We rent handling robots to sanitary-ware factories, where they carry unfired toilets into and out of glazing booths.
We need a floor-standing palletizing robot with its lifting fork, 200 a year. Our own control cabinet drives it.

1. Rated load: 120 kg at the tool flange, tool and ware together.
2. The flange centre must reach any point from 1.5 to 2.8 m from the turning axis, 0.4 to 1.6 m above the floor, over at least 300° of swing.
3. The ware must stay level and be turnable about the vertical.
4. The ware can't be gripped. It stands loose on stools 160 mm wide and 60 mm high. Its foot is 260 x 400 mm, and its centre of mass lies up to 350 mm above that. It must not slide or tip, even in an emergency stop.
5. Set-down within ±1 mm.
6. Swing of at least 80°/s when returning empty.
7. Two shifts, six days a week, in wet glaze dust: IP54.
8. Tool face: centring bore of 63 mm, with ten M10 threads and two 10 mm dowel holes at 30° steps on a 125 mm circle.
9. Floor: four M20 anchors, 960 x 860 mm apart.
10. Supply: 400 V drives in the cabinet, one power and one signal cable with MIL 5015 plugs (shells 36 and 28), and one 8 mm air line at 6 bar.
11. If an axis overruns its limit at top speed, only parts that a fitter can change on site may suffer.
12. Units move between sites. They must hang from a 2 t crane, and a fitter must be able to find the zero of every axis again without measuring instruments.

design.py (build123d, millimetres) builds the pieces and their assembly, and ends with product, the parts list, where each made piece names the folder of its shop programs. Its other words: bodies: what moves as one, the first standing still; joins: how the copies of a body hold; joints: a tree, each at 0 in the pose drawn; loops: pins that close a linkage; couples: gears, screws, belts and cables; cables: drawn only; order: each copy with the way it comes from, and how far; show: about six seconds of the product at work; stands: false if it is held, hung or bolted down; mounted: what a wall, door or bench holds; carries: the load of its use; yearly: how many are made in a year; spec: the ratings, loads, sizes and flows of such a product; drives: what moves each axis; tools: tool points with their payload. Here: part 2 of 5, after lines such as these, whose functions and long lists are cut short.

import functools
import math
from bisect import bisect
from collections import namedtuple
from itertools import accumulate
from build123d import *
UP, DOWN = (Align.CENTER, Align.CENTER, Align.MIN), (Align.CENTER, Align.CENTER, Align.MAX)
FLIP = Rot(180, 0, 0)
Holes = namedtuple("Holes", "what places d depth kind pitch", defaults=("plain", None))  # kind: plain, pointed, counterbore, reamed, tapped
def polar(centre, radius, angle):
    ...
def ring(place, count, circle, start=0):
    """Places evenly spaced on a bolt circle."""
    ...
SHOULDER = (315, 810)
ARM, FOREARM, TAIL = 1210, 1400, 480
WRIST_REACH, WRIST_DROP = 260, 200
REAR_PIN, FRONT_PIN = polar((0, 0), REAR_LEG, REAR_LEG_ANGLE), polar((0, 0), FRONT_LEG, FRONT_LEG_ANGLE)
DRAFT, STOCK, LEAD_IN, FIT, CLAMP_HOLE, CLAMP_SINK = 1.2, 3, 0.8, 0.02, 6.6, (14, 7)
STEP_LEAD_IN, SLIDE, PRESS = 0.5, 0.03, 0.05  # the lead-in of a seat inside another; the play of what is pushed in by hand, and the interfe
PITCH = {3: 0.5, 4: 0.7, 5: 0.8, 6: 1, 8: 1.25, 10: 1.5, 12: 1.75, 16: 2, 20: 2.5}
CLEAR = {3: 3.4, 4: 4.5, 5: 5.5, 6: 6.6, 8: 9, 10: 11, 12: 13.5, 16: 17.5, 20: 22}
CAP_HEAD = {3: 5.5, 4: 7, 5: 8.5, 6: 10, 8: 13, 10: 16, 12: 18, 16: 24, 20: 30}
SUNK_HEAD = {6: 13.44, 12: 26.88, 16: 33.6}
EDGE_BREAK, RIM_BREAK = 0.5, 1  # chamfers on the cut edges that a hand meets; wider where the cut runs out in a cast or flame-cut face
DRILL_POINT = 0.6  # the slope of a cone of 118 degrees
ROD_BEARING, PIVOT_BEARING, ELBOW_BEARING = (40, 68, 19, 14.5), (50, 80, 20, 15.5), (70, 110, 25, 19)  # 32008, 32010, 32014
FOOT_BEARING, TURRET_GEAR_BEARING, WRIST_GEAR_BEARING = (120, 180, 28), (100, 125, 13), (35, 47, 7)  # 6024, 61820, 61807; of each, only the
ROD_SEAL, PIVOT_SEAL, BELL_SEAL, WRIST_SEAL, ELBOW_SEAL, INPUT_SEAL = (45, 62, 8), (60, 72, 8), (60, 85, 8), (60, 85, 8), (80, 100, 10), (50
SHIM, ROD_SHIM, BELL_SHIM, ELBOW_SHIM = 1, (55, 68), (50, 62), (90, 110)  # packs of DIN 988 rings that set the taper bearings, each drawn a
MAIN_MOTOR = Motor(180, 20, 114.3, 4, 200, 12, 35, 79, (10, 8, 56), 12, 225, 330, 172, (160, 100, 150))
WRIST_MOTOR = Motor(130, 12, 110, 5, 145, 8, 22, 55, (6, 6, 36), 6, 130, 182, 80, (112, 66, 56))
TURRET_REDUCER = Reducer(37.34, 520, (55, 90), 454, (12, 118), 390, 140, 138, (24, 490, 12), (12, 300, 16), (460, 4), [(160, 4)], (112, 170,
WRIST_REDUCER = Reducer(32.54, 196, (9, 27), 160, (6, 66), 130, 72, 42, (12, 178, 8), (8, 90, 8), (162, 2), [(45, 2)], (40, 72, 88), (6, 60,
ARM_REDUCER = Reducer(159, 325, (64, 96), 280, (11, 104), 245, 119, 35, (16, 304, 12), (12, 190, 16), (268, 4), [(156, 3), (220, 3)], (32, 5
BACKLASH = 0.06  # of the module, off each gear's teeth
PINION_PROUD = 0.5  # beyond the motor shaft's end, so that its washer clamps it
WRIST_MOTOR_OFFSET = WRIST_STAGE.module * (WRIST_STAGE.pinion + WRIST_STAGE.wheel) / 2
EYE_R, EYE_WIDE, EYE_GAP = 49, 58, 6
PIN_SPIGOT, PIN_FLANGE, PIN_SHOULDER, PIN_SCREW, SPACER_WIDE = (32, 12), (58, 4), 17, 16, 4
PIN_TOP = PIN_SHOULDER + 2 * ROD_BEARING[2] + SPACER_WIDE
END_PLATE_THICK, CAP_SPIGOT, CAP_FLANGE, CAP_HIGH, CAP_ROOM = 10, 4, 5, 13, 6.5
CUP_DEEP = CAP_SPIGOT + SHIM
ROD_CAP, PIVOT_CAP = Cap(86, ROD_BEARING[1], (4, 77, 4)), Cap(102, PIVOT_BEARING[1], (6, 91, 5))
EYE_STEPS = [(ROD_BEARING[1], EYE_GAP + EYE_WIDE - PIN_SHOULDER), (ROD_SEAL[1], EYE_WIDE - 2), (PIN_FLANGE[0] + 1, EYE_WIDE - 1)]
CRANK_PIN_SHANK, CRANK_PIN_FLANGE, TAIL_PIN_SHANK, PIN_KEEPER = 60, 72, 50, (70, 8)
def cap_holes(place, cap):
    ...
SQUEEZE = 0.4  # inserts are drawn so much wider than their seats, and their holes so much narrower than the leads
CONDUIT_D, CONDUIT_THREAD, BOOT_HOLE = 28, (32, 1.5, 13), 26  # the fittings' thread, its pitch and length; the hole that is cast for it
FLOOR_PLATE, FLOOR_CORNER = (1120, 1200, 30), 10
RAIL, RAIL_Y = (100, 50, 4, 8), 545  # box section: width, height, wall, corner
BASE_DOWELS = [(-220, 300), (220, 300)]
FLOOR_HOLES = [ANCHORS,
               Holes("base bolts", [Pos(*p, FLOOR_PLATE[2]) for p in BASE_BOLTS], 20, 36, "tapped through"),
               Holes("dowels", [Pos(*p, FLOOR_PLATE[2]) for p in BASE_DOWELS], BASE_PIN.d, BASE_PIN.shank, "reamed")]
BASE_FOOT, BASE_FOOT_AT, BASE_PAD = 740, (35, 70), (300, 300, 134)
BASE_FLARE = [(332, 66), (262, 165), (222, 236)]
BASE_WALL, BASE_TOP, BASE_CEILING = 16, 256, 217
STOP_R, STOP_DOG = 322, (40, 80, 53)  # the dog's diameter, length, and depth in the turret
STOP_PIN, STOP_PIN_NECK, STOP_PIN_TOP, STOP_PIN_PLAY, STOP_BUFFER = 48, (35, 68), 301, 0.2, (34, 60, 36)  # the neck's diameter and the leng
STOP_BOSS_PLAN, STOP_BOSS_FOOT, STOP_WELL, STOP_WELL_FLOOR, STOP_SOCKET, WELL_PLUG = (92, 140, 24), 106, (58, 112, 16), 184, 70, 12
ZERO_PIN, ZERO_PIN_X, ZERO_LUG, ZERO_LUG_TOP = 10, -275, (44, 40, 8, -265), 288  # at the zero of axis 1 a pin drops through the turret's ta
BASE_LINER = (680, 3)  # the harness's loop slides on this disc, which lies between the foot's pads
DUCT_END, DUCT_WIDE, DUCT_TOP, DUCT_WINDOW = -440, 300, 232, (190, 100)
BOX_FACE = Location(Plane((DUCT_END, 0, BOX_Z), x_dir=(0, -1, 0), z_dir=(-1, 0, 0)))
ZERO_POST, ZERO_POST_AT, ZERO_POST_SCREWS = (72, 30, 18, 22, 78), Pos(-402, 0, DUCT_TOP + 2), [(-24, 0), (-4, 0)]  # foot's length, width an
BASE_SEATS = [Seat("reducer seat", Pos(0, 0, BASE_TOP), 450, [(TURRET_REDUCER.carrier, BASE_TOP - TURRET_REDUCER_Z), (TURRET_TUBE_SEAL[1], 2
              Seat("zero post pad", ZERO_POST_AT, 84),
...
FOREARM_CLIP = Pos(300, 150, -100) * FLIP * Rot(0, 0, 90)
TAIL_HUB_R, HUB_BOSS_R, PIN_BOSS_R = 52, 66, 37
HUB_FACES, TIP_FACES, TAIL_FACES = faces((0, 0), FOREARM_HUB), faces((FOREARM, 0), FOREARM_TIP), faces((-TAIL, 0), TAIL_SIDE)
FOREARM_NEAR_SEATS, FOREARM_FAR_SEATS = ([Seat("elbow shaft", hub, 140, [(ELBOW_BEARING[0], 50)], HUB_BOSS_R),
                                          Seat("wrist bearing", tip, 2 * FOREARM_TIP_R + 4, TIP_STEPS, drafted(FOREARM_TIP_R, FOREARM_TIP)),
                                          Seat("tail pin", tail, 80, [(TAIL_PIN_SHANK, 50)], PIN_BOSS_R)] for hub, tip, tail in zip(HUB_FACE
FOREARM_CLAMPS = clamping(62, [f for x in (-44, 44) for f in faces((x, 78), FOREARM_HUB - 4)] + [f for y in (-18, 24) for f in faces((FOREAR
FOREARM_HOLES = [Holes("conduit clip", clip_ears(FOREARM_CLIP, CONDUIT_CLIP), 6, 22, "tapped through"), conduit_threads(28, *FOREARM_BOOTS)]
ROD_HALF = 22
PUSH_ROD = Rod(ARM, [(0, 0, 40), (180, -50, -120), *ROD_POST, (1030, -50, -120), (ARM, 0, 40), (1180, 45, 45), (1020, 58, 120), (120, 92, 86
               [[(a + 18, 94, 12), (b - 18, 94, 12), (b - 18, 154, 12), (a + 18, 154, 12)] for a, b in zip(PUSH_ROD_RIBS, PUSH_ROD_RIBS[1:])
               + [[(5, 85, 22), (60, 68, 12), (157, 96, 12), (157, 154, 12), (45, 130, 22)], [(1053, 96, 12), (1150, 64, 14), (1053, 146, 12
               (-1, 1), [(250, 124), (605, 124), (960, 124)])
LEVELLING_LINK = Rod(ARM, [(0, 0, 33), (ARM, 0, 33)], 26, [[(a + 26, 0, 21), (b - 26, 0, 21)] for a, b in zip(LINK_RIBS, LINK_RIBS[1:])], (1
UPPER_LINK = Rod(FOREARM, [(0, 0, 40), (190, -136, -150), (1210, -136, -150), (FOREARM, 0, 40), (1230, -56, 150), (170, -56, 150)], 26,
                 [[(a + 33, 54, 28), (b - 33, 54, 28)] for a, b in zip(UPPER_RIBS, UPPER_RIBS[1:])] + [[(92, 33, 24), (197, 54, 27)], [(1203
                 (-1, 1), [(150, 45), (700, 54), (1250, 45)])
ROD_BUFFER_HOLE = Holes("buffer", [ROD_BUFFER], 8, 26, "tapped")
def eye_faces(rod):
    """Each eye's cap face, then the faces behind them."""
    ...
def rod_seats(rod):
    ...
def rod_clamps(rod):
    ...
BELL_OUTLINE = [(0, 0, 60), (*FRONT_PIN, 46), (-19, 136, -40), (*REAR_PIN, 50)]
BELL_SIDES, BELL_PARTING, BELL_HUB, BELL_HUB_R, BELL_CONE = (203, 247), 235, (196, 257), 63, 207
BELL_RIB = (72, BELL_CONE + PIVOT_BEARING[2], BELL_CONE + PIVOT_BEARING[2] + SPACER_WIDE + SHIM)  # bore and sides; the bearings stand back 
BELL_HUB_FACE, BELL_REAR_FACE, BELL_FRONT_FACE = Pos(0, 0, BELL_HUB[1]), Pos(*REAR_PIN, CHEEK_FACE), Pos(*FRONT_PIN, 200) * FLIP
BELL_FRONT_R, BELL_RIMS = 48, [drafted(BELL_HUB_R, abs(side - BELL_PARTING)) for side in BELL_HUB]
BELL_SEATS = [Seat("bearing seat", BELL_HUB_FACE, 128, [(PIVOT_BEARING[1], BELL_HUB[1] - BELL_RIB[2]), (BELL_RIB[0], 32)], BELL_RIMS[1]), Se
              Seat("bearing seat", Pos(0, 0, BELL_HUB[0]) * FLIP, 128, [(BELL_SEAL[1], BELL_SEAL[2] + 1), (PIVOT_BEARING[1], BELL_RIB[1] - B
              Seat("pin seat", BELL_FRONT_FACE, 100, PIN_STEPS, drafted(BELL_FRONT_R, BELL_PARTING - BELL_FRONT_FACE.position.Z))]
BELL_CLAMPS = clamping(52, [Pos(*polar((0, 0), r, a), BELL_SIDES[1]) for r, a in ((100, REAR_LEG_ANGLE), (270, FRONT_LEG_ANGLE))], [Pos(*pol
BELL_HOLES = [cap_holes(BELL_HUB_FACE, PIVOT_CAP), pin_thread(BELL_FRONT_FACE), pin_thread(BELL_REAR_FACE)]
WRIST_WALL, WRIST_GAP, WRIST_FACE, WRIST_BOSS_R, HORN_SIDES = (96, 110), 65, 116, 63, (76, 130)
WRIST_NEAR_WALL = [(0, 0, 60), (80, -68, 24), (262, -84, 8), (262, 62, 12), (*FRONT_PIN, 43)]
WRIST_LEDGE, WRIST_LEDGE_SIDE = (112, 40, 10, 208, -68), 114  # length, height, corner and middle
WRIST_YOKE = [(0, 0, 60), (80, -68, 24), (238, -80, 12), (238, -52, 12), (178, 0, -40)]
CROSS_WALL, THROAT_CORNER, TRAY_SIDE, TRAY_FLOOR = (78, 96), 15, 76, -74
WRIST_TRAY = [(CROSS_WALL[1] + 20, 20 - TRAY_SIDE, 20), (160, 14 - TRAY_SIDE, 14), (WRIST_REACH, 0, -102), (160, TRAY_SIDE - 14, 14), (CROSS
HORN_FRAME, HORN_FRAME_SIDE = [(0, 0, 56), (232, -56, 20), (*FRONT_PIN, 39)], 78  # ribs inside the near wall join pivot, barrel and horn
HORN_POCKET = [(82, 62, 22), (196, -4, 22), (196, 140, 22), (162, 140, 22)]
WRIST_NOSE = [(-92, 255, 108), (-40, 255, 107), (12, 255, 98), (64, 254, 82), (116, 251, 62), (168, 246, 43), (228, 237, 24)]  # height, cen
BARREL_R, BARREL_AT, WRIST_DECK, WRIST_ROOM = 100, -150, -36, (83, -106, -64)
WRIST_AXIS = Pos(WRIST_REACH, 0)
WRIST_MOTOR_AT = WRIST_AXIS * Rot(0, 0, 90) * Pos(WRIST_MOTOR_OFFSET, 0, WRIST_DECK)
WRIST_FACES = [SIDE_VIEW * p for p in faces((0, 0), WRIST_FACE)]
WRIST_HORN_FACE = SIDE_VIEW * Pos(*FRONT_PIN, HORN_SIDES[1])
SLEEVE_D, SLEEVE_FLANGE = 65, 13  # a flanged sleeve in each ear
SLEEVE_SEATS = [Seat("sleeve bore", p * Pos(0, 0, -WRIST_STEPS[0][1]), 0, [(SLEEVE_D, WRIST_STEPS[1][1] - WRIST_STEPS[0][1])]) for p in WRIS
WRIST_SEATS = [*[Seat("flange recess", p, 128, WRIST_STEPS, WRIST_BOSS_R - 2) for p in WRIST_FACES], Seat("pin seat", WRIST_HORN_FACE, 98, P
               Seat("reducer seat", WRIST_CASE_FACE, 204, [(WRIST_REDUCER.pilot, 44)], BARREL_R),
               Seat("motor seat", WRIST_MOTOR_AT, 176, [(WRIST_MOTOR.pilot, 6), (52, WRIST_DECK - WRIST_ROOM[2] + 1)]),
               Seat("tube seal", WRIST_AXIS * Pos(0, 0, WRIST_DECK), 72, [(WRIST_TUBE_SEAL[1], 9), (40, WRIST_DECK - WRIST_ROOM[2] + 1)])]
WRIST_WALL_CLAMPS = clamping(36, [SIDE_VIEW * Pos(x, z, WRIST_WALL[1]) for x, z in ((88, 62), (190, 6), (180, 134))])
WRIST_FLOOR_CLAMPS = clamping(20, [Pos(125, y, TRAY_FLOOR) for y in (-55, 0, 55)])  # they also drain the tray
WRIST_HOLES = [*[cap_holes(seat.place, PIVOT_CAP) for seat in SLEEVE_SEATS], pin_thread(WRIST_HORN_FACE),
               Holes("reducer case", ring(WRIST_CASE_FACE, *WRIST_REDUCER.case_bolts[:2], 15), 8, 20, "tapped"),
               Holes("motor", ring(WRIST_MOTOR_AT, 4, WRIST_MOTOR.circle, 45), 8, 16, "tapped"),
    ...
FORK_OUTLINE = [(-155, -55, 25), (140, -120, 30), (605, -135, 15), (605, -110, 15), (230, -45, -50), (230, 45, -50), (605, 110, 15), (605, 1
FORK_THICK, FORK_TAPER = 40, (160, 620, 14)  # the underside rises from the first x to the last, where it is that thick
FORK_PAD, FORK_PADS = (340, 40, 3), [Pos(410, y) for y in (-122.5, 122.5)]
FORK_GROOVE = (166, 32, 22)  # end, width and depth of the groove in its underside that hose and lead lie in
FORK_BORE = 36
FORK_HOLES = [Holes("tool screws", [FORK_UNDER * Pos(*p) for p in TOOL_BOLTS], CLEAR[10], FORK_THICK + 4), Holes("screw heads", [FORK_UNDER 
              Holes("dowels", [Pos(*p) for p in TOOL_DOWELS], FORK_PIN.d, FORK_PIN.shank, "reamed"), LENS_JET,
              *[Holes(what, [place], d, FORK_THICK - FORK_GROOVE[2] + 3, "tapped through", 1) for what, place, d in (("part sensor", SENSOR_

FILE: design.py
LID, LID_WINDOW, LID_STUD = (108, 134, 6), (78, 114, 6), 4  # the board comes out on this lid, for a change of its cell
LID_STUDS = [(x, y) for x in (-47, 47) for y in (-50, 0, 50)]


# ---- Forms that several pieces share

def chain(circles):
    """For each circle of a counter-clockwise chain, where the outline arrives on it, a point on the way, and where it leaves."""
    normals = [math.atan2(b[1] - a[1], b[0] - a[0]) - math.acos((a[2] - b[2]) / math.dist(a[:2], b[:2])) for a, b in zip(circles, circles[1:] + circles[:1])]
    arcs = []
    for (x, y, r), arrive, leave in zip(circles, normals[-1:] + normals, normals):
        turn = (leave - arrive) % math.tau if r > 0 else -((arrive - leave) % math.tau)
        arcs.append([(x + r * math.cos(a), y + r * math.sin(a)) for a in (arrive, arrive + turn / 2, leave)])
    return arcs


def outline(circles, plane=Plane.XY):
    """A sketch of arcs and their tangents."""
    with BuildSketch(plane) as sketch:
        if len(circles) == 1:
            with Locations(circles[0][:2]):
                Circle(circles[0][2])
        else:
            arcs = chain(circles)
            with BuildLine():
                for arc, following in zip(arcs, arcs[1:] + arcs[:1]):
                    ThreePointArc(*arc)
                    Line(arc[2], following[0])
            make_face()
    return sketch.sketch


def inset(circles, wall):
    return [(x, y, r - wall) for x, y, r in circles]


def oblong(length, width, corner, x=0, y=0):
    return [(x + sx * (length / 2 - corner), y + sy * (width / 2 - corner), corner) for sx, sy in ((-1, -1), (1, -1), (1, 1), (-1, 1))]


def slab(circles, low, high, parting=None, edge=0, draft=DRAFT, plane=Plane.XY):
    """An outline raised from low to high, with draft away from the parting and rounded edges."""
    parting = (low + high) / 2 if parting is None else parting
    ends = [end for end in (low, high) if end != parting]
    with BuildPart() as part:
        for end in ends:
            way = plane.z_dir * math.copysign(1, end - parting)
            face = outline(circles, plane.offset(parting)).face()
            extrude(face if face.normal_at().dot(way) > 0 else -face, abs(end - parting), taper=draft)
        if edge:
            rims = part.edges().group_by(Axis(plane.origin, plane.z_dir))
            fillet([e for end in ends for e in rims[0 if end == low else -1]], edge)
    return part.part


def turned(profile):
    """A solid of revolution about z, from (radius, z) corners."""
    with BuildPart() as part:
        with BuildSketch(Plane.XZ):
            Polygon(*profile, align=None)
        revolve(axis=Axis.Z)
    return part.part


def stepped(steps, low=LEAD_IN, high=LEAD_IN, way=1):
    """(radius, z) corners of (diameter, from, to) steps, with a lead-in at each end and on each step's edge; way is -1 for a bore."""
    corners = []
    for k, (d, a, b) in enumerate(steps):
        below = low if k == 0 else 0.5 * (way * (d - steps[k - 1][0]) > 2)
        above = high if k == len(steps) - 1 else 0.5 * (way * (d - steps[k + 1][0]) > 2)
        corners += [(d / 2 - way * below, a), (d / 2, a + below)] if below else [(d / 2, a)]
        corners += [(d / 2, b - above), (d / 2 - way * above, b)] if above else [(d / 2, b)]
    return corners


Round = namedtuple("Round", "outside inside holes", defaults=((), ()))  # a turned piece: corners of its outside and of its bore, both with z rising


def lathed(shape):
    inside = shape.inside or [(0, shape.outside[0][1]), (0, shape.outside[-1][1])]
    with BuildPart() as part:
        with BuildSketch(Plane.XZ):
            Polygon(*shape.outside, *inside[::-1], align=None)
        revolve(axis=Axis.Z)
        drill(*shape.holes)
    return part.part


def tap_drill(holes):
    """Core diameter and drilled depth of a threaded hole."""
    pitch = holes.pitch or PITCH[holes.d]
    return round(holes.d - pitch, 1), holes.depth + math.ceil(2 * pitch)


def drill(*patterns):
    """Cuts patterns of holes in the part that is being built."""
    for holes in patterns:
        r, deep = holes.d / 2, holes.depth
        if holes.kind == "tapped":
            core, drilled = tap_drill(holes)
            profile = [(r, 1), (r, -deep), (core / 2, -deep), (core / 2, -drilled)]
        elif holes.kind == "reamed":
            profile = [(r + 0.5, 1), (r + 0.5, 0), (r, -0.5), (r, -deep)]
        elif holes.kind == "pointed":
            profile = [(r, 1), (r, -deep), (1, -deep - DRILL_POINT * (r - 1))]
        else:
            profile = [(r, 1), (r, -deep)]
        tool = turned([(0, 1), *profile, (0, profile[-1][1])])
        with Locations(*holes.places):
            add(tool, mode=Mode.SUBTRACT)


def lead_in(seat, k):
    """The chamfer at the mouth of a seat's step; the last of several is only a passage."""
    return LEAD_IN if k == 0 else STEP_LEAD_IN * (k < len(seat.steps) - 1)


def machine(*seats):
    """Faces, bores and chamfers the seats of the part that is being built."""
    for seat in seats:
        profile = [(seat.face / 2, STOCK + 2), (seat.face / 2, 0)] if seat.face else [(seat.steps[0][0] / 2 + LEAD_IN, 1)]
        top = 0
        for k, (d, depth) in enumerate(seat.steps):
            lead = lead_in(seat, k)
            profile += [(d / 2 + lead, -top), *[(d / 2, -top - lead)] * bool(lead), (d / 2, -depth)]
            top = depth
        tool = turned([(0, profile[0][1]), *profile, (0, -top)])
        edges = [turned([(seat.rim - 2 * RIM_BREAK, RIM_BREAK), (seat.rim + RIM_BREAK, RIM_BREAK), (seat.rim + RIM_BREAK, -2 * RIM_BREAK)])] if seat.rim else []
        with Locations(seat.place):
            for cut in (tool, *edges):
                add(cut, mode=Mode.SUBTRACT)


def boss(place, radius, depth, stock=STOCK, mode=Mode.ADD):
    """Adds a round boss with machining stock, which reaches depth below the place."""
    with Locations(place * Pos(0, 0, -depth)):
        Cone(radius + (depth + stock) * math.tan(math.radians(2)), radius, depth + stock, align=UP, mode=mode)


def blend(part, radius):
    """Rounds the inside corners that the last feature has made."""
    fillet(part.edges(Select.NEW), radius)


def cored(seat):
    """Cuts the cored hole of a seat: its smallest step, less stock, with draft."""
    radius, depth = seat.steps[-1][0] / 2 - STOCK, seat.steps[-1][1]
    tool = turned([(0, STOCK + 1), (radius, STOCK + 1), (radius - 1, -depth - STOCK - 1), (0, -depth - STOCK - 1)])
    with Locations(seat.place):
        add(tool, mode=Mode.SUBTRACT)


def section(x, low, high, half, fullness):
    """A link's outline across x: nearly square with round corners, drafted from z = 0."""
    y, deep, edges = (low + high) / 2, (high - low) / 2, []
    for side in (half, -half):
        lean = math.tan(math.radians(DRAFT + 0.5)) * half
        turns = [k * math.pi / 400 for k in range(401)]
        rise = [math.sin(t) ** (2 / fullness) if 0 < k < 400 else 0 for k, t in enumerate(turns)]
        fine = [Vector(x, y + (deep - lean * r) * math.copysign(abs(math.cos(t)) ** (2 / fullness), math.cos(t)), side * r) for t, r in zip(turns, rise)]
        run = [0, *accumulate((b - a).length for a, b in zip(fine, fine[1:]))]
        spots = [(bisect(run, s := run[-1] * k / 16) - 1, s) for k in range(1, 16)]
        points = [fine[0], *(fine[i] + (fine[i + 1] - fine[i]) * ((s - run[i]) / (run[i + 1] - run[i])) for i, s in spots), fine[-1]]
        ways = [Vector(0, -lean, way * side).normalized() * (run[-1] / 16) for way in (1, -1)]
        edges.append(Edge.make_spline(points, ways, parameters=list(range(17)), scale=False))
    return Wire(edges)


def between(rows, x):
    """The row at x, on curves through the given rows that never overshoot them."""
    rates = [[(v - u) / (b[0] - a[0]) for u, v in zip(a, b)] for a, b in zip(rows, rows[1:])]
    slopes = [rates[0], *([2 * p * q / (p + q) if p * q > 0 else 0 for p, q in zip(a, b)] for a, b in zip(rates, rates[1:])), rates[-1]]
    k = min(bisect([r[0] for r in rows], x), len(rows) - 1) - 1
    h = rows[k + 1][0] - rows[k][0]
    t = (x - rows[k][0]) / h
    return [(1 + 2 * t) * (1 - t) ** 2 * a + t * (1 - t) ** 2 * h * p + t * t * (3 - 2 * t) * b + t * t * (t - 1) * h * q for a, b, p, q in zip(rows[k], rows[k + 1], slopes[k], slopes[k + 1])]


def lofted(rows, start, end, wall=0, count=30):
    laid = [between(rows, start + (end - start) * k / (count - 1)) for k in range(count)]
    return Solid.make_loft([section(x, low + wall, high - wall, half - wall, FOREARM_FULLNESS) for x, low, high, half in laid])


def gear_outline(module, teeth):
    """Involute teeth of 20 degrees, one of them on +x."""
    pressure, pitch = math.radians(20), module * teeth / 2
    base, tip, root = pitch * math.cos(pressure), pitch + module, pitch - 1.25 * module
    involute = lambda a: math.tan(a) - a
    half = lambda r: math.degrees((math.pi / 2 - BACKLASH) / teeth + involute(pressure) - involute(math.acos(min(base / r, 1))))
    radii = [max(root, base), (max(root, base) + tip) / 2, tip]
    with BuildSketch() as sketch:
        with BuildLine():
            edges = []
            for k in range(teeth):
                at = lambda r, way, step=0: polar((0, 0), r, 360 * (k + step) / teeth + way * half(r))
                edges += [Edge.make_three_point_arc(*[at(r, way) for r in radii]) for way in (-1, 1)]
                edges += [Edge.make_three_point_arc(at(tip, -1), at(tip, 0), at(tip, 1)), Edge.make_three_point_arc(at(root, 1), at(root, 0, 0.5), at(root, -1, 1))]
                edges += [Edge.make_line(at(root, way), at(base, way)) for way in (-1, 1) if base > root]
            add(edges)
        make_face()
    return sketch.sketch


# ---- Floor frame and base

def make_floor_plate():
    with BuildPart() as plate:
        with BuildSketch():
            RectangleRounded(*FLOOR_PLATE[:2], FLOOR_CORNER)
        extrude(amount=FLOOR_PLATE[2])
        chamfer(plate.edges().filter_by(Plane.XY), RIM_BREAK)
        drill(*FLOOR_HOLES)
    return plate.part


RAIL_LONG = FLOOR_PLATE[0] - 2 * FLOOR_CORNER


def make_floor_rail():
    wide, high, wall, corner = RAIL
    with BuildPart() as rail:
        with BuildSketch(Plane.YZ):
            RectangleRounded(wide, high, corner)
            RectangleRounded(wide - 2 * wall, high - 2 * wall, corner - wall, mode=Mode.SUBTRACT)
        extrude(amount=RAIL_LONG / 2, both=True)
        chamfer(rail.edges().filter_by(Plane.YZ), EDGE_BREAK)
    return rail.part


def flare(wall, bottom, top):
    """The base's flared neck, or with a wall the room in it."""
    arc = [(r - wall, z) for r, z in BASE_FLARE]
    with BuildPart() as neck:
        with BuildSketch(Plane.XZ):
            with BuildLine():
                ThreePointArc(*arc)
                Polyline(arc[-1], (arc[-1][0] - 4, BASE_TOP + STOCK), (0, BASE_TOP + STOCK), (0, bottom), (arc[0][0] + 2, bottom), arc[0])
            make_face()
        revolve(axis=Axis.Z)
        if wall:
            split(bisect_by=Plane.XY.offset(top), keep=Keep.BOTTOM)
            fillet(neck.edges().sort_by(Axis.Z)[-1], 8)
    return neck.part


def stop_well():
    return slab(oblong(*STOP_WELL, -STOP_R), STOP_WELL_FLOOR, DUCT_TOP, DUCT_TOP, 2.5)


@functools.cache
def base_casting():
    low, high = BASE_FOOT_AT
    with BuildPart() as base:
        add(slab(oblong(BASE_FOOT, BASE_FOOT, 36), low, high, low, 5))
        for pad in BASE_PADS:
            add(slab(oblong(BASE_PAD[2], BASE_PAD[2], 34, *tuple(pad.place.position)[:2]), FLOOR_PLATE[2] - STOCK, low, low, draft=5))
        for place in BASE_DOWELS:
            add(slab([(*place, 30)], FLOOR_PLATE[2] + 1, low, low, draft=5))
        add(flare(0, low, BASE_TOP + STOCK))
        blend(base, 8)
        add(slab(oblong(400, DUCT_WIDE + 6, 16, DUCT_END + 170), low, DUCT_TOP, low, 8))
        blend(base, 5)
        split(bisect_by=Plane.YZ.offset(DUCT_END), keep=Keep.TOP)
        add(slab(oblong(74, ZERO_POST[1] + 4, 8, ZERO_POST_AT.position.X), DUCT_TOP - 2, DUCT_TOP + 2 + STOCK, DUCT_TOP - 2, draft=3))
        add(slab(oblong(*ZERO_LUG), DUCT_TOP - 2, ZERO_LUG_TOP, DUCT_TOP - 2, 3))
        blend(base, 4)
        add(flare(BASE_WALL + 3, low - 10, BASE_CEILING), mode=Mode.SUBTRACT)
        add(slab(oblong(300, DUCT_WIDE - 2 * BASE_WALL - 30, 16, DUCT_END + 150 + BASE_WALL), low - 10, BASE_CEILING - 1, low - 10, 8, 2), mode=Mode.SUBTRACT)
        add(slab(oblong(*STOP_BOSS_PLAN, -STOP_R), STOP_BOSS_FOOT, BASE_CEILING, BASE_CEILING, 10))
        blend(base, 8)
        add(stop_well(), mode=Mode.SUBTRACT)
        with BuildSketch(Plane(BOX_FACE)):
            RectangleRounded(*DUCT_WINDOW, 20)
        extrude(amount=-BASE_WALL - 10, mode=Mode.SUBTRACT)
        cored(BASE_SEATS[0])
    return base.part


def make_base():
    with BuildPart() as base:
        add(base_casting())
        machine(*BASE_SEATS, *BASE_UNDER_SEATS)
        drill(*BASE_CLAMPS, *BASE_HOLES)
    return base.part


def make_zero_post():
    long, wide, foot, post, high = ZERO_POST
    with BuildPart() as bracket:
        with BuildSketch(Plane.XZ) as profile:
            Polygon((-long / 2, 0), (long / 2, 0), (long / 2, high), (long / 2 - post, high), (long / 2 - post, foot), (-long / 2, foot), align=None)
            fillet([v for v in profile.vertices() if (round(v.X), round(v.Y)) == (long / 2 - post, foot)], 6)
        extrude(amount=wide / 2, both=True)
        drill(ZERO_POST_HOLES)
    return bracket.part


ZERO_POST_HOLES = Holes("screws", [Pos(*p, ZERO_POST[2]) for p in ZERO_POST_SCREWS], CLEAR[8], ZERO_POST[2] + 4)
STOP_PIN_HIGH, STOP_PIN_R = STOP_PIN_TOP - STOP_WELL_FLOOR, (STOP_PIN - STOP_PIN_PLAY) / 2
STOP_PIN_FOOT = [(r, -STOP_SOCKET - DRILL_POINT * (STOP_PIN / 2 - r)) for r in (14, STOP_PIN_R)]  # it stands in the drill's cone
STOP_PIN_SHAPE = Round([*STOP_PIN_FOOT, (STOP_PIN_R, 0)] + stepped([(*STOP_PIN_NECK, STOP_PIN_HIGH)], 0, 1.5), (),
                       [Holes("puller", [Pos(0, 0, STOP_PIN_HIGH)], 12, 18, "tapped")])


def make_stop_pin():
    return lathed(STOP_PIN_SHAPE)


def make_well_plug():
    """It keeps the dust out of the stop pin's well."""
    long, wide, corner = STOP_WELL
    return flat_piece((long + 1, wide + 1, corner), WELL_PLUG, [([(0, 0)], STOP_PIN_NECK[0] + 3)])


def make_base_liner():
    with BuildPart() as liner:
        with BuildSketch():
            Circle(BASE_LINER[0] / 2)
        extrude(amount=BASE_LINER[1])
    return liner.part


# ---- Turret

@functools.cache
def turret_room():
    """The reducer's and gears' room under the turret, as cast."""
    bottom, seat = SKIRT[0][1], CASE_FACE.position.Z - STOCK
    rim, pilot = TURRET_UNDER_SEATS[0].steps[0][0] / 2 - STOCK, TURRET_REDUCER.pilot / 2 - STOCK
    return turned([(0, bottom - 1), (rim, bottom - 1), (rim, seat), (pilot, seat), (GEAR_ROOM_R, GEAR_ROOM_TOP - 10), (GEAR_ROOM_R - 10, GEAR_ROOM_TOP), (0, GEAR_ROOM_TOP)])


def motor_pad(top=STOCK):
    return slab(oblong(MAIN_MOTOR.flange + 4, MAIN_MOTOR.flange + 4, 28), -62, top, -20, 0, 2)


@functools.cache
def turret_casting():
    with BuildPart() as turret:
        add(turned([(0, SKIRT[0][1]), *SKIRT, (0, SKIRT[-1][1])]))
        fillet(turret.edges().filter_by(GeomType.CIRCLE).sort_by(Axis.Z)[1:], 10)
        add(slab(NEAR_CHEEK, CHEEK_IN, CHEEK_OUT, CHEEK_IN, 7, plane=Plane.XZ))
        add(slab(FAR_CHEEK, -CHEEK_OUT, -CHEEK_IN, -CHEEK_IN, 7, plane=Plane.XZ))
        add(slab(CHEEK_WINDOW, CHEEK_IN - 1, CHEEK_OUT + 1, CHEEK_OUT + 1, draft=2, plane=Plane.XZ), mode=Mode.SUBTRACT)
        for seat in CHEEK_SEATS:
            boss(seat.place, seat.rim, CHEEK_FACE - CHEEK_IN + 2)
            cored(seat)
        boss(HORN_FACE, HORN_SEAT.rim, 10)
        blend(turret, 2.5)
        add(slab(oblong(*TOOLING_BOSS), -SKIRT[0][0], 1 - CHEEK_OUT, 1 - CHEEK_OUT, plane=Plane.XZ))
        blend(turret, 4)
        add(slab(APRON, -CHEEK_IN - 5, CHEEK_IN + 5, 0, draft=0, plane=Plane.XZ))
        blend(turret, 2.5)
        add(slab(BUFFER_BRACKET, -BUFFER_BRACKET_WIDE / 2, BUFFER_BRACKET_WIDE / 2, 0, 5, 0, Plane.XZ))
        blend(turret, 8)
        add(slab(BRACKET_TIE, -BRACKET_TIE_SIDE, BRACKET_TIE_SIDE, 0, 5, 0, Plane.XZ))
        blend(turret, 8)
        for stop in CRANK_STOPS:
            add(stop * slab(oblong(*STOP_LEDGE, STOP_LEDGE[0] / 2), STOP_LEDGE_SIDE, CHEEK_IN + 5, CHEEK_IN + 5, 4, 0))
            blend(turret, 2.5)
        add(slab(ZERO_TAB, -30, 30, 0, 5, 0, Plane.XZ))
        add(slab(STOP_BOSS, -STOP_BOSS_SIDE, STOP_BOSS_SIDE, 0, 4, 0, Plane.XZ))
        for way in (1, -1):
            add(slab(oblong(*CABLE_HOLE, *CABLE_HOLE_AT), *sorted((way * (CHEEK_IN - 1), way * (CHEEK_OUT + 1))), way * (CHEEK_OUT + 1), draft=CABLE_HOLE_DRAFT, plane=Plane.XZ), mode=Mode.SUBTRACT)
        with Locations(TURRET_MOTOR):
            add(motor_pad())
        blend(turret, 5)
        boss(TURRET_TOP_SEATS[1].place, TURRET_TOP_SEATS[1].rim, 8)
        blend(turret, 3)
        add(turret_room(), mode=Mode.SUBTRACT)
        for seat in TURRET_TOP_SEATS:
            cored(seat)
    return turret.part


def make_turret():
    with BuildPart() as turret:
        add(turret_casting())
        machine(*TURRET_UNDER_SEATS, *TURRET_TOP_SEATS, *CHEEK_SEATS, HORN_SEAT)
        chamfer(turret.faces().filter_by(Plane.XY).filter_by_position(Axis.Z, TURRET_MOTOR_Z - 1, TURRET_MOTOR_Z + 1)[0].outer_wire().edges(), EDGE_BREAK)
        with Locations((SHOULDER[0], -CHEEK_IN - LEG_ROOT[1] / 2, LEG_ROOT[2])):
            Box(*LEG_ROOT[:2], 4, align=DOWN)
        drill(*SKIRT_CLAMPS, *TURRET_HOLES)
    return turret.part


STOP_DOG_SHAPE = Round(stepped([(STOP_DOG[0] + PRESS, 0, STOP_DOG[1])], 2, 1))


def make_stop_dog():
    return lathed(STOP_DOG_SHAPE)


def grommet_bore():
    """The way through a cheek's grommet, whose flange lies on z = 0."""
    return slab(inset(oblong(*CABLE_HOLE), GROMMET_WALL), CHEEK_IN - CHEEK_OUT - GROMMET_WALL, GROMMET_WALL, GROMMET_WALL, draft=CABLE_HOLE_DRAFT)


def make_cheek_grommet():
    hole, deep = oblong(*CABLE_HOLE), CHEEK_OUT - CHEEK_IN
    narrowing = deep * math.tan(math.radians(CABLE_HOLE_DRAFT))
    with BuildPart() as grommet:
        add(slab(inset(hole, -SQUEEZE / 2), -deep, 0, 0, draft=CABLE_HOLE_DRAFT))
        add(slab(inset(hole, -GROMMET_FLANGE), 0, GROMMET_WALL, 0, 1.5))
        add(slab(inset(hole, narrowing - GROMMET_LIP), -deep - GROMMET_WALL, -deep, -deep, 1.5))
        add(grommet_bore(), mode=Mode.SUBTRACT)
        fillet([e for k in (0, -1) for e in grommet.faces().sort_by(Axis.Z)[k].inner_wires()[0].edges()], 2)
    return grommet.part


@functools.cache
def adapter_casting():
    rim, dome, room = ARM_REDUCER.flange / 2, ADAPTER_DOME / 2, ADAPTER_ROOM[0] / 2
    with BuildPart() as adapter:
        add(turned([(room + 2, -STOCK), (rim + 0.5, -STOCK), (rim, ADAPTER_FLANGE + 2), (dome + 1, ADAPTER_FLANGE + 2), (dome - 1, ADAPTER_HIGH + STOCK),
                    (0, ADAPTER_HIGH + STOCK), (0, ADAPTER_ROOM[1]), (room, ADAPTER_ROOM[1])]))
        fillet([e for e in adapter.edges().filter_by(GeomType.CIRCLE) if round(e.radius) in (room, dome + 1)], 2.5)
        cored(ADAPTER_SEATS[0])
    return adapter.part


def make_motor_adapter():
    with BuildPart() as adapter:
        add(adapter_casting())
        machine(ADAPTER_UNDER_SEAT, *ADAPTER_SEATS)
        drill(*ADAPTER_CLAMPS, *ADAPTER_HOLES)
    return adapter.part


# ---- Lower arm and drive crank

def arm_body(wall, edge):
    """The lower arm's side outline cut to its widths; with a wall, the room in it."""
    widths = [(x, w - wall) for x, w in ARM_WIDTHS]
    with BuildSketch(Plane.XZ) as plan:
        Polygon(*[(x, -w) for x, w in widths], *widths[::-1], align=None)
        fillet([v for v in plan.vertices() if widths[0][0] + 1 < v.X < widths[-1][0] - 1], 80)
    with BuildPart() as body:
        add(slab(inset(ARM_OUTLINE, wall), -200, 200))
        extrude(plan.sketch, 300, both=True, mode=Mode.INTERSECT)
        sides = [f for f in body.faces() if abs(f.normal_at().Z) > 0.8]
        fillet([e for f in sides for e in f.edges() if sum(e in g.edges() for g in sides) == 1], edge)
    return body.part


@functools.cache
def arm_room():
    with BuildPart() as room:
        add(arm_body(ARM_WALL, 8))
        add(slab(inset(TAIL_RECESS, -ARM_WALL), -250, 250, 0, draft=0), mode=Mode.SUBTRACT)
        blend(room, 4)
        add(slab(inset(FORK_FLOOR, -ARM_WALL), -250, 250, 0, draft=0), mode=Mode.SUBTRACT)
        boss(Pos(0, 0, FOOT_HUB[1]) * FLIP, FOOT_HUB[0], 24, 0, Mode.SUBTRACT)
        boss(ARM_CLIP * Pos(8, 0), 28, 10, 0, Mode.SUBTRACT)
    return room.part

@functools.cache
def arm_outside():
    with BuildPart() as arm:
        add(arm_body(0, 16))
        for lug in (ARM_FRONT_LUG, ARM_REAR_LUG, ARM_HEEL):
            add(slab(lug, -ARM_LUG_SIDE, ARM_LUG_SIDE, edge=5))
            blend(arm, 8)
        for place in FORK_FACES:
            boss(place, FORK_BOSS_R, 12)
            blend(arm, 5)
        boss(ARM_NEAR_SEATS[1].place, FOOT_HUB[0], 8)
        blend(arm, 3)
        boss(ARM_DRIVE_FACE, FOOT_BOSS_R - 2, 62)
        blend(arm, 8)
    return arm.part


def arm_openings(reach=1):
    """The windows in the front, the cable slot and the drive boss's bore; reach: how far they stand out."""
    windows = [Pos(x, -100) * Rot(90, 0, 0) * Solid.make_cylinder(ARM_WINDOW_D / 2, 33 + reach) for x in ARM_WINDOWS]
    return [*windows, slab(FOOT_SLOT, -FOOT_SLOT_WIDE / 2, FOOT_SLOT_WIDE / 2, 0, 10, 2),
            ARM_DRIVE_FACE * turned([(0, -75), (76, -75), (74, STOCK + reach), (0, STOCK + reach)]),
            Pos(*ARM_CABLE_AT, -100) * FLIP * turned([(0, 0), (BOOT_HOLE / 2, 0), (BOOT_HOLE / 2, 20 + reach), (0, 20 + reach)])]


@functools.cache
def arm_casting():
    with BuildPart() as arm:
        add(arm_outside())
        add(slab(FORK_FLOOR, -FORK_GAP, FORK_GAP, 0, 8, 0), mode=Mode.SUBTRACT)
        add(slab(TAIL_RECESS, -RECESS_SIDE, RECESS_SIDE, 0, 5, 0), mode=Mode.SUBTRACT)
        add(arm_room(), mode=Mode.SUBTRACT)
        add(arm_openings(), mode=Mode.SUBTRACT)
        for seat in (*ARM_NEAR_SEATS, ARM_FAR_SEATS[0]):
            cored(seat)
    return arm.part


def make_lower_arm():
    with BuildPart() as arm:
        add(arm_casting())
        machine(*ARM_NEAR_SEATS, *ARM_FAR_SEATS)
        drill(*ARM_CLAMPS, *ARM_HOLES)
    return arm.part


@functools.cache
def crank_casting():
    low, high = CRANK_SIDES
    with BuildPart() as crank:
        add(slab(CRANK_OUTLINE, low, high, high - 8, 5))
        boss(CRANK_DRIVE_FACE, 129, 6)
        blend(crank, 3)
        boss(CRANK_PIN_FACE, 40, 6)
        blend(crank, 3)
        boss(Pos(0, 0, SPIGOT_END) * FLIP, CRANK_SPIGOT[1][0] / 2 + 2, low - SPIGOT_END + 1)
        blend(crank, 4)
        add(turned([(0, SPIGOT_END - STOCK - 1), (CRANK_BORE / 2 + 2, SPIGOT_END - STOCK - 1), (CRANK_BORE / 2, high - 8), (CRANK_BORE / 2 + 1, high + 8), (0, high + 8)]), mode=Mode.SUBTRACT)
    return crank.part


def make_drive_crank():
    spigot, reach = stepped(CRANK_SPIGOT[:1], high=0) + stepped(CRANK_SPIGOT[1:], 0, 0), CRANK_SPIGOT[1][0] / 2 + 8
    with BuildPart() as crank:
        add(crank_casting())
        machine(*CRANK_SEATS)
        add(turned([(0, SPIGOT_END - STOCK - 1), (reach, SPIGOT_END - STOCK - 1), (reach, spigot[-1][1]), *spigot[::-1], (0, SPIGOT_END)]), mode=Mode.SUBTRACT)
        drill(*CRANK_CLAMPS, *CRANK_HOLES)
    return crank.part


# ---- Forearm, rods and elbow crank

@functools.cache
def forearm_outside():
    with BuildPart() as forearm:
        add(lofted(FOREARM_ROWS, -TAIL, FOREARM))
        add(slab(TAIL_END, -TAIL_HALF, TAIL_HALF, edge=14))
        blend(forearm, 8)
        add(slab([(0, 0, FOREARM_HUB_R)], -99, 99, edge=12))
        blend(forearm, 8)
        add(slab([(FOREARM, 0, FOREARM_TIP_R)], -FOREARM_TIP - STOCK, FOREARM_TIP + STOCK))
        blend(forearm, 6)
        for place in HUB_FACES:
            boss(place, HUB_BOSS_R, 8)
            blend(forearm, 3)
        for place in TAIL_FACES:
            boss(place, PIN_BOSS_R, 14)
            blend(forearm, 6)
        boss(FOREARM_CLIP, 34, 14, 0)
        blend(forearm, 3)
        with Locations(*FOREARM_BOOTS):
            Cylinder(32, 22, align=DOWN)
    return forearm.part


def forearm_hollow(wall, end):
    """The forearm less a wall, from the tail to that x."""
    with BuildPart() as hollow:
        add(lofted(FOREARM_ROWS, -TAIL, end, wall))
        add(slab(inset(TAIL_END, wall), wall - TAIL_HALF, TAIL_HALF - wall, edge=18 - wall))
    return hollow.part


@functools.cache
def forearm_room():
    with BuildPart() as room:
        add(forearm_hollow(FOREARM_WALL, FOREARM_ROOM_END))
        Cylinder(58, 2 * FOREARM_HUB, mode=Mode.SUBTRACT)
        with Locations((-TAIL, 0)):
            Cylinder(TAIL_HUB_R, 2 * TAIL_SIDE, mode=Mode.SUBTRACT)
    return room.part


def forearm_openings(reach=12):
    """The openings in the underside and the conduit's two holes; reach: how far they stand out."""
    return [Pos(x, y + 30) * Rot(90, 0, 0) * Solid.make_cylinder(d / 2, 30 + reach) for x, y, d in FOREARM_OPENINGS] + \
           [Pos(x, y - 34) * Rot(-90, 0, 0) * Solid.make_cylinder(BOOT_HOLE / 2, 34 + reach) for x, y in (CONDUIT_IN, CONDUIT_OUT)]


def shaft_core(seat, reach=STOCK + 1):
    """The cored hole of a hub: stock on the two lands, and a relief between them."""
    (d, land), (x, _, half) = seat.steps[0], seat.place.position
    corners = [(d / 2 - STOCK, half + reach), (d / 2 - STOCK, half - land + 6), (d / 2 + 3, half - land - 1)]
    return Pos(x, 0) * turned([(0, half + reach), *corners, *[(r, -z) for r, z in corners[::-1]], (0, -half - reach)])


@functools.cache
def forearm_casting():
    with BuildPart() as forearm:
        add(forearm_outside())
        add(forearm_room(), mode=Mode.SUBTRACT)
        add(forearm_openings(), mode=Mode.SUBTRACT)
        add([shaft_core(seat) for seat in FOREARM_NEAR_SEATS[::2]], mode=Mode.SUBTRACT)
        with Locations((FOREARM, 0)):
            Cylinder(TIP_RIB[0] / 2 - STOCK, 2 * (FOREARM_TIP + STOCK), mode=Mode.SUBTRACT)
    return forearm.part


def make_forearm():
    with BuildPart() as forearm:
        add(forearm_casting())
        machine(*FOREARM_NEAR_SEATS, *FOREARM_FAR_SEATS)
        drill(*FOREARM_CLAMPS, *FOREARM_HOLES)
    return forearm.part


def rod_casting(rod):
    with BuildPart() as casting:
        add(slab(rod.outline, -ROD_HALF, ROD_HALF, edge=3))
        for way in (1, -1):
            add([slab(pocket, *sorted((way * rod.web / 2, way * (ROD_HALF + 1))), way * (ROD_HALF + 1), 4, 5) for pocket in rod.pockets], mode=Mode.SUBTRACT)
        for x in (0, rod.length):
            add(slab([(x, 0, EYE_R)], -EYE_WIDE / 2 - STOCK, EYE_WIDE / 2 + STOCK))
            blend(casting, 6)
        for x in (0, rod.length):
            bore = EYE_STEPS[-1][0] / 2 - STOCK
            add(Pos(x, 0) * turned([(0, -EYE_WIDE), (bore + 1.6, -EYE_WIDE), (bore - 1, 0), (bore + 1.6, EYE_WIDE), (0, EYE_WIDE)]), mode=Mode.SUBTRACT)
    return casting.part


def rod_holes(rod):
    return [cap_holes(p, ROD_CAP) for p in eye_faces(rod)[0]] + [ROD_BUFFER_HOLE] * (rod is PUSH_ROD)


def machined_rod(rod):
    with BuildPart() as link:
        add(rod_casting(rod))
        machine(*rod_seats(rod))
        drill(*rod_clamps(rod), *rod_holes(rod))
    return link.part


def make_push_rod():
    return machined_rod(PUSH_ROD)


def make_levelling_link():
    return machined_rod(LEVELLING_LINK)


def make_upper_link():
    return machined_rod(UPPER_LINK)


@functools.cache
def bell_casting():
    low, high = BELL_SIDES
    middle, bore = BELL_PARTING, BELL_SEATS[0].steps[-1][0] / 2 - STOCK
    with BuildPart() as crank:
        add(slab(BELL_OUTLINE, low, high, middle, 5))
        add(slab([(0, 0, BELL_HUB_R)], BELL_HUB[0] - STOCK, BELL_HUB[1] + STOCK, middle))
        blend(crank, 5)
        add(slab([(*FRONT_PIN, BELL_FRONT_R)], BELL_FRONT_FACE.position.Z - STOCK, high + 7, middle, 4))
        blend(crank, 3)
        boss(BELL_REAR_FACE, PIN_BOSS_R, 6)
        blend(crank, 3)
        add(turned([(0, middle - 50), (bore + 1, middle - 50), (bore - 1, middle), (bore + 1, middle + 50), (0, middle + 50)]), mode=Mode.SUBTRACT)
    return crank.part


def make_elbow_crank():
    with BuildPart() as crank:
        add(bell_casting())
        machine(*BELL_SEATS)
        drill(*BELL_CLAMPS, *BELL_HOLES)
    return crank.part


# ---- Wrist

def wrist_nose():
    """The wall that wraps round the front, from the barrel up to the horn."""
    wall, sections = WRIST_WALL[1] - WRIST_WALL[0] - 3, []
    for z, x, r in WRIST_NOSE:
        at = lambda radius, angle: (*polar((x, r - WRIST_WALL[1] + 1), radius, angle), z)
        arcs = [Edge.make_three_point_arc(at(radius, -97), at(radius, -45), at(radius, 6)) for radius in (r, r - wall)]
        sections.append(Wire([*arcs, *[Edge.make_line(at(r, a), at(r - wall, a)) for a in (-97, 6)]]))
    return Solid.make_loft(sections)


@functools.cache
def wrist_room():
    """The gears' room and the reducer's bore, as cast."""
    radius, floor, ceiling = WRIST_ROOM
    bore = WRIST_REDUCER.pilot / 2 - STOCK
    with BuildPart() as room:
        with Locations(WRIST_AXIS):
            add(turned([(0, BARREL_AT - STOCK - 1), (bore, BARREL_AT - STOCK - 1), (bore, floor - 6), (radius, floor - 1), (radius, ceiling), (0, ceiling)]))
        with Locations(Pos(WRIST_REACH, WRIST_MOTOR_OFFSET, floor + 4)):
            Cylinder(28, ceiling - floor - 4, align=UP)
    return room.part


def wrist_yoke():
    """What lies between the walls: the ears' inner halves, the cross wall and the tray."""
    with BuildPart() as yoke:
        add(slab(WRIST_YOKE, -WRIST_WALL[0], WRIST_WALL[0], 0, draft=0, plane=Plane.XZ))
        add(slab(oblong(2 * CROSS_WALL[0], 2 * WRIST_GAP, THROAT_CORNER), BARREL_AT, WRIST_BOSS_R, draft=0), mode=Mode.SUBTRACT)
        add(slab(WRIST_TRAY, TRAY_FLOOR, WRIST_BOSS_R, WRIST_BOSS_R, 8, 0), mode=Mode.SUBTRACT)
    return yoke.part


def horn_frame():
    with BuildPart() as frame:
        add(slab(HORN_FRAME, HORN_FRAME_SIDE, WRIST_WALL[0], WRIST_WALL[0], 4, 2, Plane.XZ))
        add(slab(HORN_POCKET, HORN_FRAME_SIDE - 1, WRIST_WALL[0] - 2, HORN_FRAME_SIDE - 1, 8, 5, Plane.XZ), mode=Mode.SUBTRACT)
    return frame.part


@functools.cache
def wrist_casting():
    inner, outer = WRIST_WALL
    with BuildPart() as wrist:
        add(slab(WRIST_NEAR_WALL, inner, outer, inner, 4, 2, Plane.XZ))
        add(slab(WRIST_YOKE, -outer, -inner, -inner, 4, 2, Plane.XZ))
        add(wrist_yoke())
        for place in WRIST_FACES:
            boss(place, WRIST_BOSS_R - 2, WRIST_FACE - WRIST_GAP)
            blend(wrist, 5)
        add(horn_frame())
        add(slab(oblong(*WRIST_LEDGE), outer - 1, WRIST_LEDGE_SIDE, outer - 1, 3, 40, Plane.XZ))
        add(wrist_nose())
        with Locations(WRIST_AXIS * Pos(0, 0, BARREL_AT - STOCK)):
            Cylinder(BARREL_R, WRIST_DECK - 4 - BARREL_AT + STOCK, align=UP)
        with Locations(WRIST_MOTOR_AT):
            add(slab(oblong(WRIST_MOTOR.flange + 2, WRIST_MOTOR.flange + 2, 18), -28, STOCK, STOCK, 0, 0))
            add(turned([(0, -78), (36, -78), (42, -70), (44, -20), (0, -20)]))
        boss(WRIST_SEATS[-1].place, 33, 8)
        boss(WRIST_HORN_FACE, WRIST_SEATS[2].rim, HORN_SIDES[1] - HORN_SIDES[0])
        add(wrist_room(), mode=Mode.SUBTRACT)
        for seat in (*WRIST_SEATS[:2], *WRIST_SEATS[-2:]):
            cored(seat)
    return wrist.part


def make_wrist_housing():
    with BuildPart() as wrist:
        add(wrist_casting())
        machine(*WRIST_SEATS, *SLEEVE_SEATS)
        drill(*WRIST_WALL_CLAMPS, *WRIST_FLOOR_CLAMPS, *WRIST_HOLES)
    return wrist.part


def make_fork():
    start, end, thin = FORK_TAPER
    with BuildPart() as fork:
        extrude(outline(FORK_OUTLINE), FORK_THICK, dir=(0, 0, -1))
        with BuildSketch(Plane.XZ):
            Polygon((start, -FORK_THICK), (end, -FORK_THICK), (end, -thin), align=None)
        extrude(amount=200, both=True, mode=Mode.SUBTRACT)
        Cylinder(FORK_BORE / 2, FORK_THICK, align=DOWN, mode=Mode.SUBTRACT)
        with BuildSketch(Plane.XY.offset(-FORK_THICK)):
            SlotCenterPoint(((FORK_GROOVE[0] - FORK_GROOVE[1] / 2) / 2, 0), (0, 0), FORK_GROOVE[1])
        extrude(amount=FORK_GROOVE[2], mode=Mode.SUBTRACT)
        drill(FORK_HOLES[1])
        sides = [f for f in fork.faces() if abs(f.normal_at().Z) > 0.9 and f.bounding_box().size.Y > 2 * FORK_BORE]
        chamfer([e for f in sides for e in f.edges() if sum(e in g.edges() for g in sides) == 1], EDGE_BREAK)
        drill(FORK_HOLES[0], *FORK_HOLES[2:])
    return fork.part


def make_fork_pad():
    with BuildPart() as pad:
        with BuildSketch():
            RectangleRounded(*FORK_PAD[:2], 8)
        extrude(amount=FORK_PAD[2])
    return pad.part


# ---- Turned pieces of the pivots but for the caps

def sleeve(bore, outside, wide):
    return Round(stepped([(outside, 0, wide)], 0.5, 0.5), stepped([(bore, 0, wide)], 0.5, 0.5, -1))


def end_plate(d, thick, screw):
    """A washer for a countersunk screw, which lies flush with its top."""
    hole, head = CLEAR[screw] / 2, SUNK_HEAD[screw] / 2
    return Round(stepped([(d, 0, thick)], 0.5, 0.5), [(hole, 0), (hole, thick - head + hole), (head, thick)])


def cap(size):
    """A closed bearing cap; its flange bears on z = 0 and its spigot reaches into the bore."""
    count, circle, thread = size.screws
    crown, room = circle - CAP_HEAD[thread] - 2, size.bore - 11
    outside = stepped([(size.bore - 5 * FIT, -CAP_SPIGOT, 0), (size.d, 0, CAP_FLANGE), (crown, CAP_FLANGE, CAP_HIGH - CAP_SPIGOT)])
    return Round(outside, [(room / 2, -CAP_SPIGOT), (room / 2, CAP_ROOM), (0, CAP_ROOM), (0, CAP_HIGH - CAP_SPIGOT)],
                 [Holes("screws", ring(Pos(0, 0, CAP_FLANGE), count, circle, 45), CLEAR[thread], CAP_FLANGE + 3)])


def retainer(bore, outside, thick, pilot):
    """It bears on the foot bearing's inner ring at z = 0, and its pilot stops just short of the crank's spigot."""
    count, circle, thread = RETAINER_SCREWS
    return Round(stepped([(outside, -thick, 0), (FOOT_BEARING[0] - 5 * FIT, 0, pilot)], high=0.5), stepped([(bore, -thick, pilot)], 0.5, 0.5, -1),
                 [Holes("screws", ring(Pos(0, 0, -thick) * FLIP, count, circle), CLEAR[thread], thick + pilot + 3)])


def shaft_thread(top):
    return Holes("end screw", [Pos(0, 0, top)], 12, 30, "tapped")


def solid_pin(shank, long, flange):
    """A pin of the push rod: a screw in its foot draws its flange down, and one in its top holds the bearings."""
    return Round(stepped([(shank, -long, 0), (flange, 0, PIN_FLANGE[1]), *PIN_JOURNAL]), (),
                 [Holes("end screw", [Pos(0, 0, PIN_TOP)], PIN_SCREW, 34, "tapped"), Holes("keeper screw", [Pos(0, 0, -long) * FLIP], 12, 31, "tapped")])


PIN_JOURNAL = [(ROD_SEAL[0], PIN_FLANGE[1], PIN_SHOULDER), (ROD_BEARING[0], PIN_SHOULDER, PIN_TOP)]
CRANK_PIN = solid_pin(CRANK_PIN_SHANK + PRESS, CRANK_KEEPER_SIDE - CRANK_PIN_SIDE - 1, CRANK_PIN_FLANGE)
TAIL_PIN = solid_pin(TAIL_PIN_SHANK - SLIDE, 2 * TAIL_SIDE - 1, PIN_FLANGE[0])
CRANK_PIN_KEEPER = end_plate(*PIN_KEEPER, 12)
RETAINER_RING = retainer(*FOOT_RETAINER)
ELBOW_CUP = ELBOW_CONE + ELBOW_BEARING[2]
BELL_TOP, WRIST_CONE, WRIST_GRIP = BELL_RIB[2] + PIVOT_BEARING[2], TIP_RIB[1] + PIVOT_BEARING[2], WRIST_FACE - CUP_DEEP
ROD_PIN = Round(stepped([(PIN_SPIGOT[0] - FIT, -PIN_SPIGOT[1], 0), (PIN_FLANGE[0], 0, PIN_FLANGE[1]), *PIN_JOURNAL]),
                stepped([(CLEAR[PIN_SCREW], -PIN_SPIGOT[1], PIN_TOP)], 0, 0, -1))  # its end takes the screw's force
ROD_SPACER, PIVOT_SPACER = sleeve(ROD_BEARING[0] + 0.1, 47, SPACER_WIDE), sleeve(PIVOT_BEARING[0] + 0.1, 57, SPACER_WIDE)
ROD_END_PLATE, PIVOT_END_PLATE = end_plate(46, END_PLATE_THICK, PIN_SCREW), end_plate(57, END_PLATE_THICK, 12)
ELBOW_SHAFT = Round(stepped([(78, -ELBOW_CUP - 8, -ELBOW_CUP), (ELBOW_BEARING[0] - SLIDE, -ELBOW_CUP, ELBOW_CUP - 1), (PIVOT_BEARING[0], ELBOW_CUP - 1, BELL_TOP - 1)]), (), [shaft_thread(BELL_TOP - 1)])
WRIST_SHAFT = Round(stepped([(57, -WRIST_GRIP - 8, -WRIST_GRIP), (PIVOT_BEARING[0] - SLIDE, -WRIST_GRIP, WRIST_GRIP - 1)]), (), [shaft_thread(WRIST_GRIP - 1)])
ELBOW_SPACER = sleeve(ELBOW_BEARING[0] + 0.1, ELBOW_SEAL[0], ELBOW_CONE - FOREARM_HUB)
# The spacer is ground to the length that preloads its pair of bearings; its belly centres it in the rib until the shaft is in
WRIST_SPACER = Round(stepped([(57, -TIP_RIB[1], -18), (TIP_RIB[0] - 1, -18, 18), (57, 18, TIP_RIB[1])], 0.5, 0.5), stepped([(PIVOT_BEARING[0] + 0.1, -TIP_RIB[1], TIP_RIB[1])], 0.5, 0.5, -1))
WRIST_SLEEVE = Round(stepped([(WRIST_SEAL[0], WRIST_CONE - WRIST_FACE, WRIST_GAP - WRIST_FACE), (SLEEVE_D - FIT, WRIST_GAP - WRIST_FACE, -SLEEVE_FLANGE), (PIVOT_CAP.d, -SLEEVE_FLANGE, 0)], 1, 0.5),
                     stepped([(PIVOT_BEARING[0], WRIST_CONE - WRIST_FACE, -CUP_DEEP), (PIVOT_CAP.bore, -CUP_DEEP, 0)], 0.5, 0.5, -1),
                     [Holes("screws", cap_holes(Pos(), PIVOT_CAP).places, CLEAR[PIVOT_CAP.screws[2]], SLEEVE_FLANGE + 3)])
ELBOW_SLEEVE = Round(stepped([(78, ELBOW_CUP, ELBOW_CUP + 8), (PIVOT_SEAL[0], ELBOW_CUP + 8, BELL_CONE)]), stepped([(PIVOT_BEARING[0] + 0.1, ELBOW_CUP, BELL_CONE)], 0.5, 0.5, -1))
COVER_SPIGOT, COVER_ROOM = FORK_FACE - ELBOW_CUP - SHIM, (96, -5)
COVER_OUTSIDE = stepped([(ELBOW_BEARING[1] - 5 * FIT, -COVER_SPIGOT, 0), (COVER_D, 0, COVER_FLANGE)], high=2)
COVER_HOLES = [Holes("screws", ring(Pos(0, 0, COVER_FLANGE), *COVER_SCREWS[:2]), CLEAR[6], COVER_FLANGE + 3), Holes("screw heads", ring(Pos(0, 0, COVER_FLANGE), *COVER_SCREWS[:2]), 11, 6, "counterbore")]
OPEN_COVER = Round(COVER_OUTSIDE, stepped([(COVER_ROOM[0], -COVER_SPIGOT, COVER_ROOM[1]), (PIVOT_SEAL[1], COVER_ROOM[1], 5), (64, 5, COVER_FLANGE)], way=-1), COVER_HOLES)
CLOSED_COVER = Round(COVER_OUTSIDE, [(COVER_ROOM[0] / 2, -COVER_SPIGOT), (COVER_ROOM[0] / 2, 2), (0, 2), (0, COVER_FLANGE)], COVER_HOLES)


def make_rod_pin():
    return lathed(ROD_PIN)


def make_crank_pin():
    return lathed(CRANK_PIN)


def make_crank_pin_keeper():
    return lathed(CRANK_PIN_KEEPER)


def make_foot_bearing_retainer():
    return lathed(RETAINER_RING)


def make_tail_pin():
    return lathed(TAIL_PIN)


def make_rod_spacer():
    return lathed(ROD_SPACER)


def make_rod_end_plate():
    return lathed(ROD_END_PLATE)


def make_rod_cap():
    return lathed(cap(ROD_CAP))


def make_pivot_spacer():
    return lathed(PIVOT_SPACER)


def make_pivot_end_plate():
    return lathed(PIVOT_END_PLATE)


def make_pivot_cap():
    return lathed(cap(PIVOT_CAP))


def make_elbow_shaft():
    return lathed(ELBOW_SHAFT)


def make_elbow_spacer():
    return lathed(ELBOW_SPACER)


def make_elbow_sleeve():
    return lathed(ELBOW_SLEEVE)


def make_open_elbow_cover():
    return lathed(OPEN_COVER)


def make_closed_elbow_cover():
    return lathed(CLOSED_COVER)


def make_wrist_shaft():
    return lathed(WRIST_SHAFT)


def make_wrist_spacer():
    return lathed(WRIST_SPACER)


def make_wrist_sleeve():
    return lathed(WRIST_SLEEVE)


def make_wrist_shim():
    """It is chosen to fill the gap under its sleeve's flange once the shaft is tight, so that the screws don't bend the ear."""
    count, circle, thread = PIVOT_CAP.screws
    with BuildPart() as washer:
        with BuildSketch():
            Circle(PIVOT_CAP.d / 2)
            Circle(SLEEVE_D / 2 + 0.5, mode=Mode.SUBTRACT)
            with PolarLocations(circle / 2, count, 45):
                Circle(CLEAR[thread] / 2, mode=Mode.SUBTRACT)
        extrude(amount=SHIM)
    return washer.part


# ---- Gears, cable tubes and tool flange

def tip_diameter(stage, teeth):
    return stage.module * (teeth + 2)


def pinion_blank(stage, motor):
    """Its teeth start at z = 0; its hub bears on the motor shaft's shoulder."""
    long = motor.shaft_long - motor.pilot_high - 3 + PINION_PROUD
    return Round(stepped([(tip_diameter(stage, stage.pinion), 0, stage.width + 4), (stage.hub, stage.width + 4, long)], 0.5), stepped([(motor.shaft, 0, long)], 0.5, 0.5, -1))
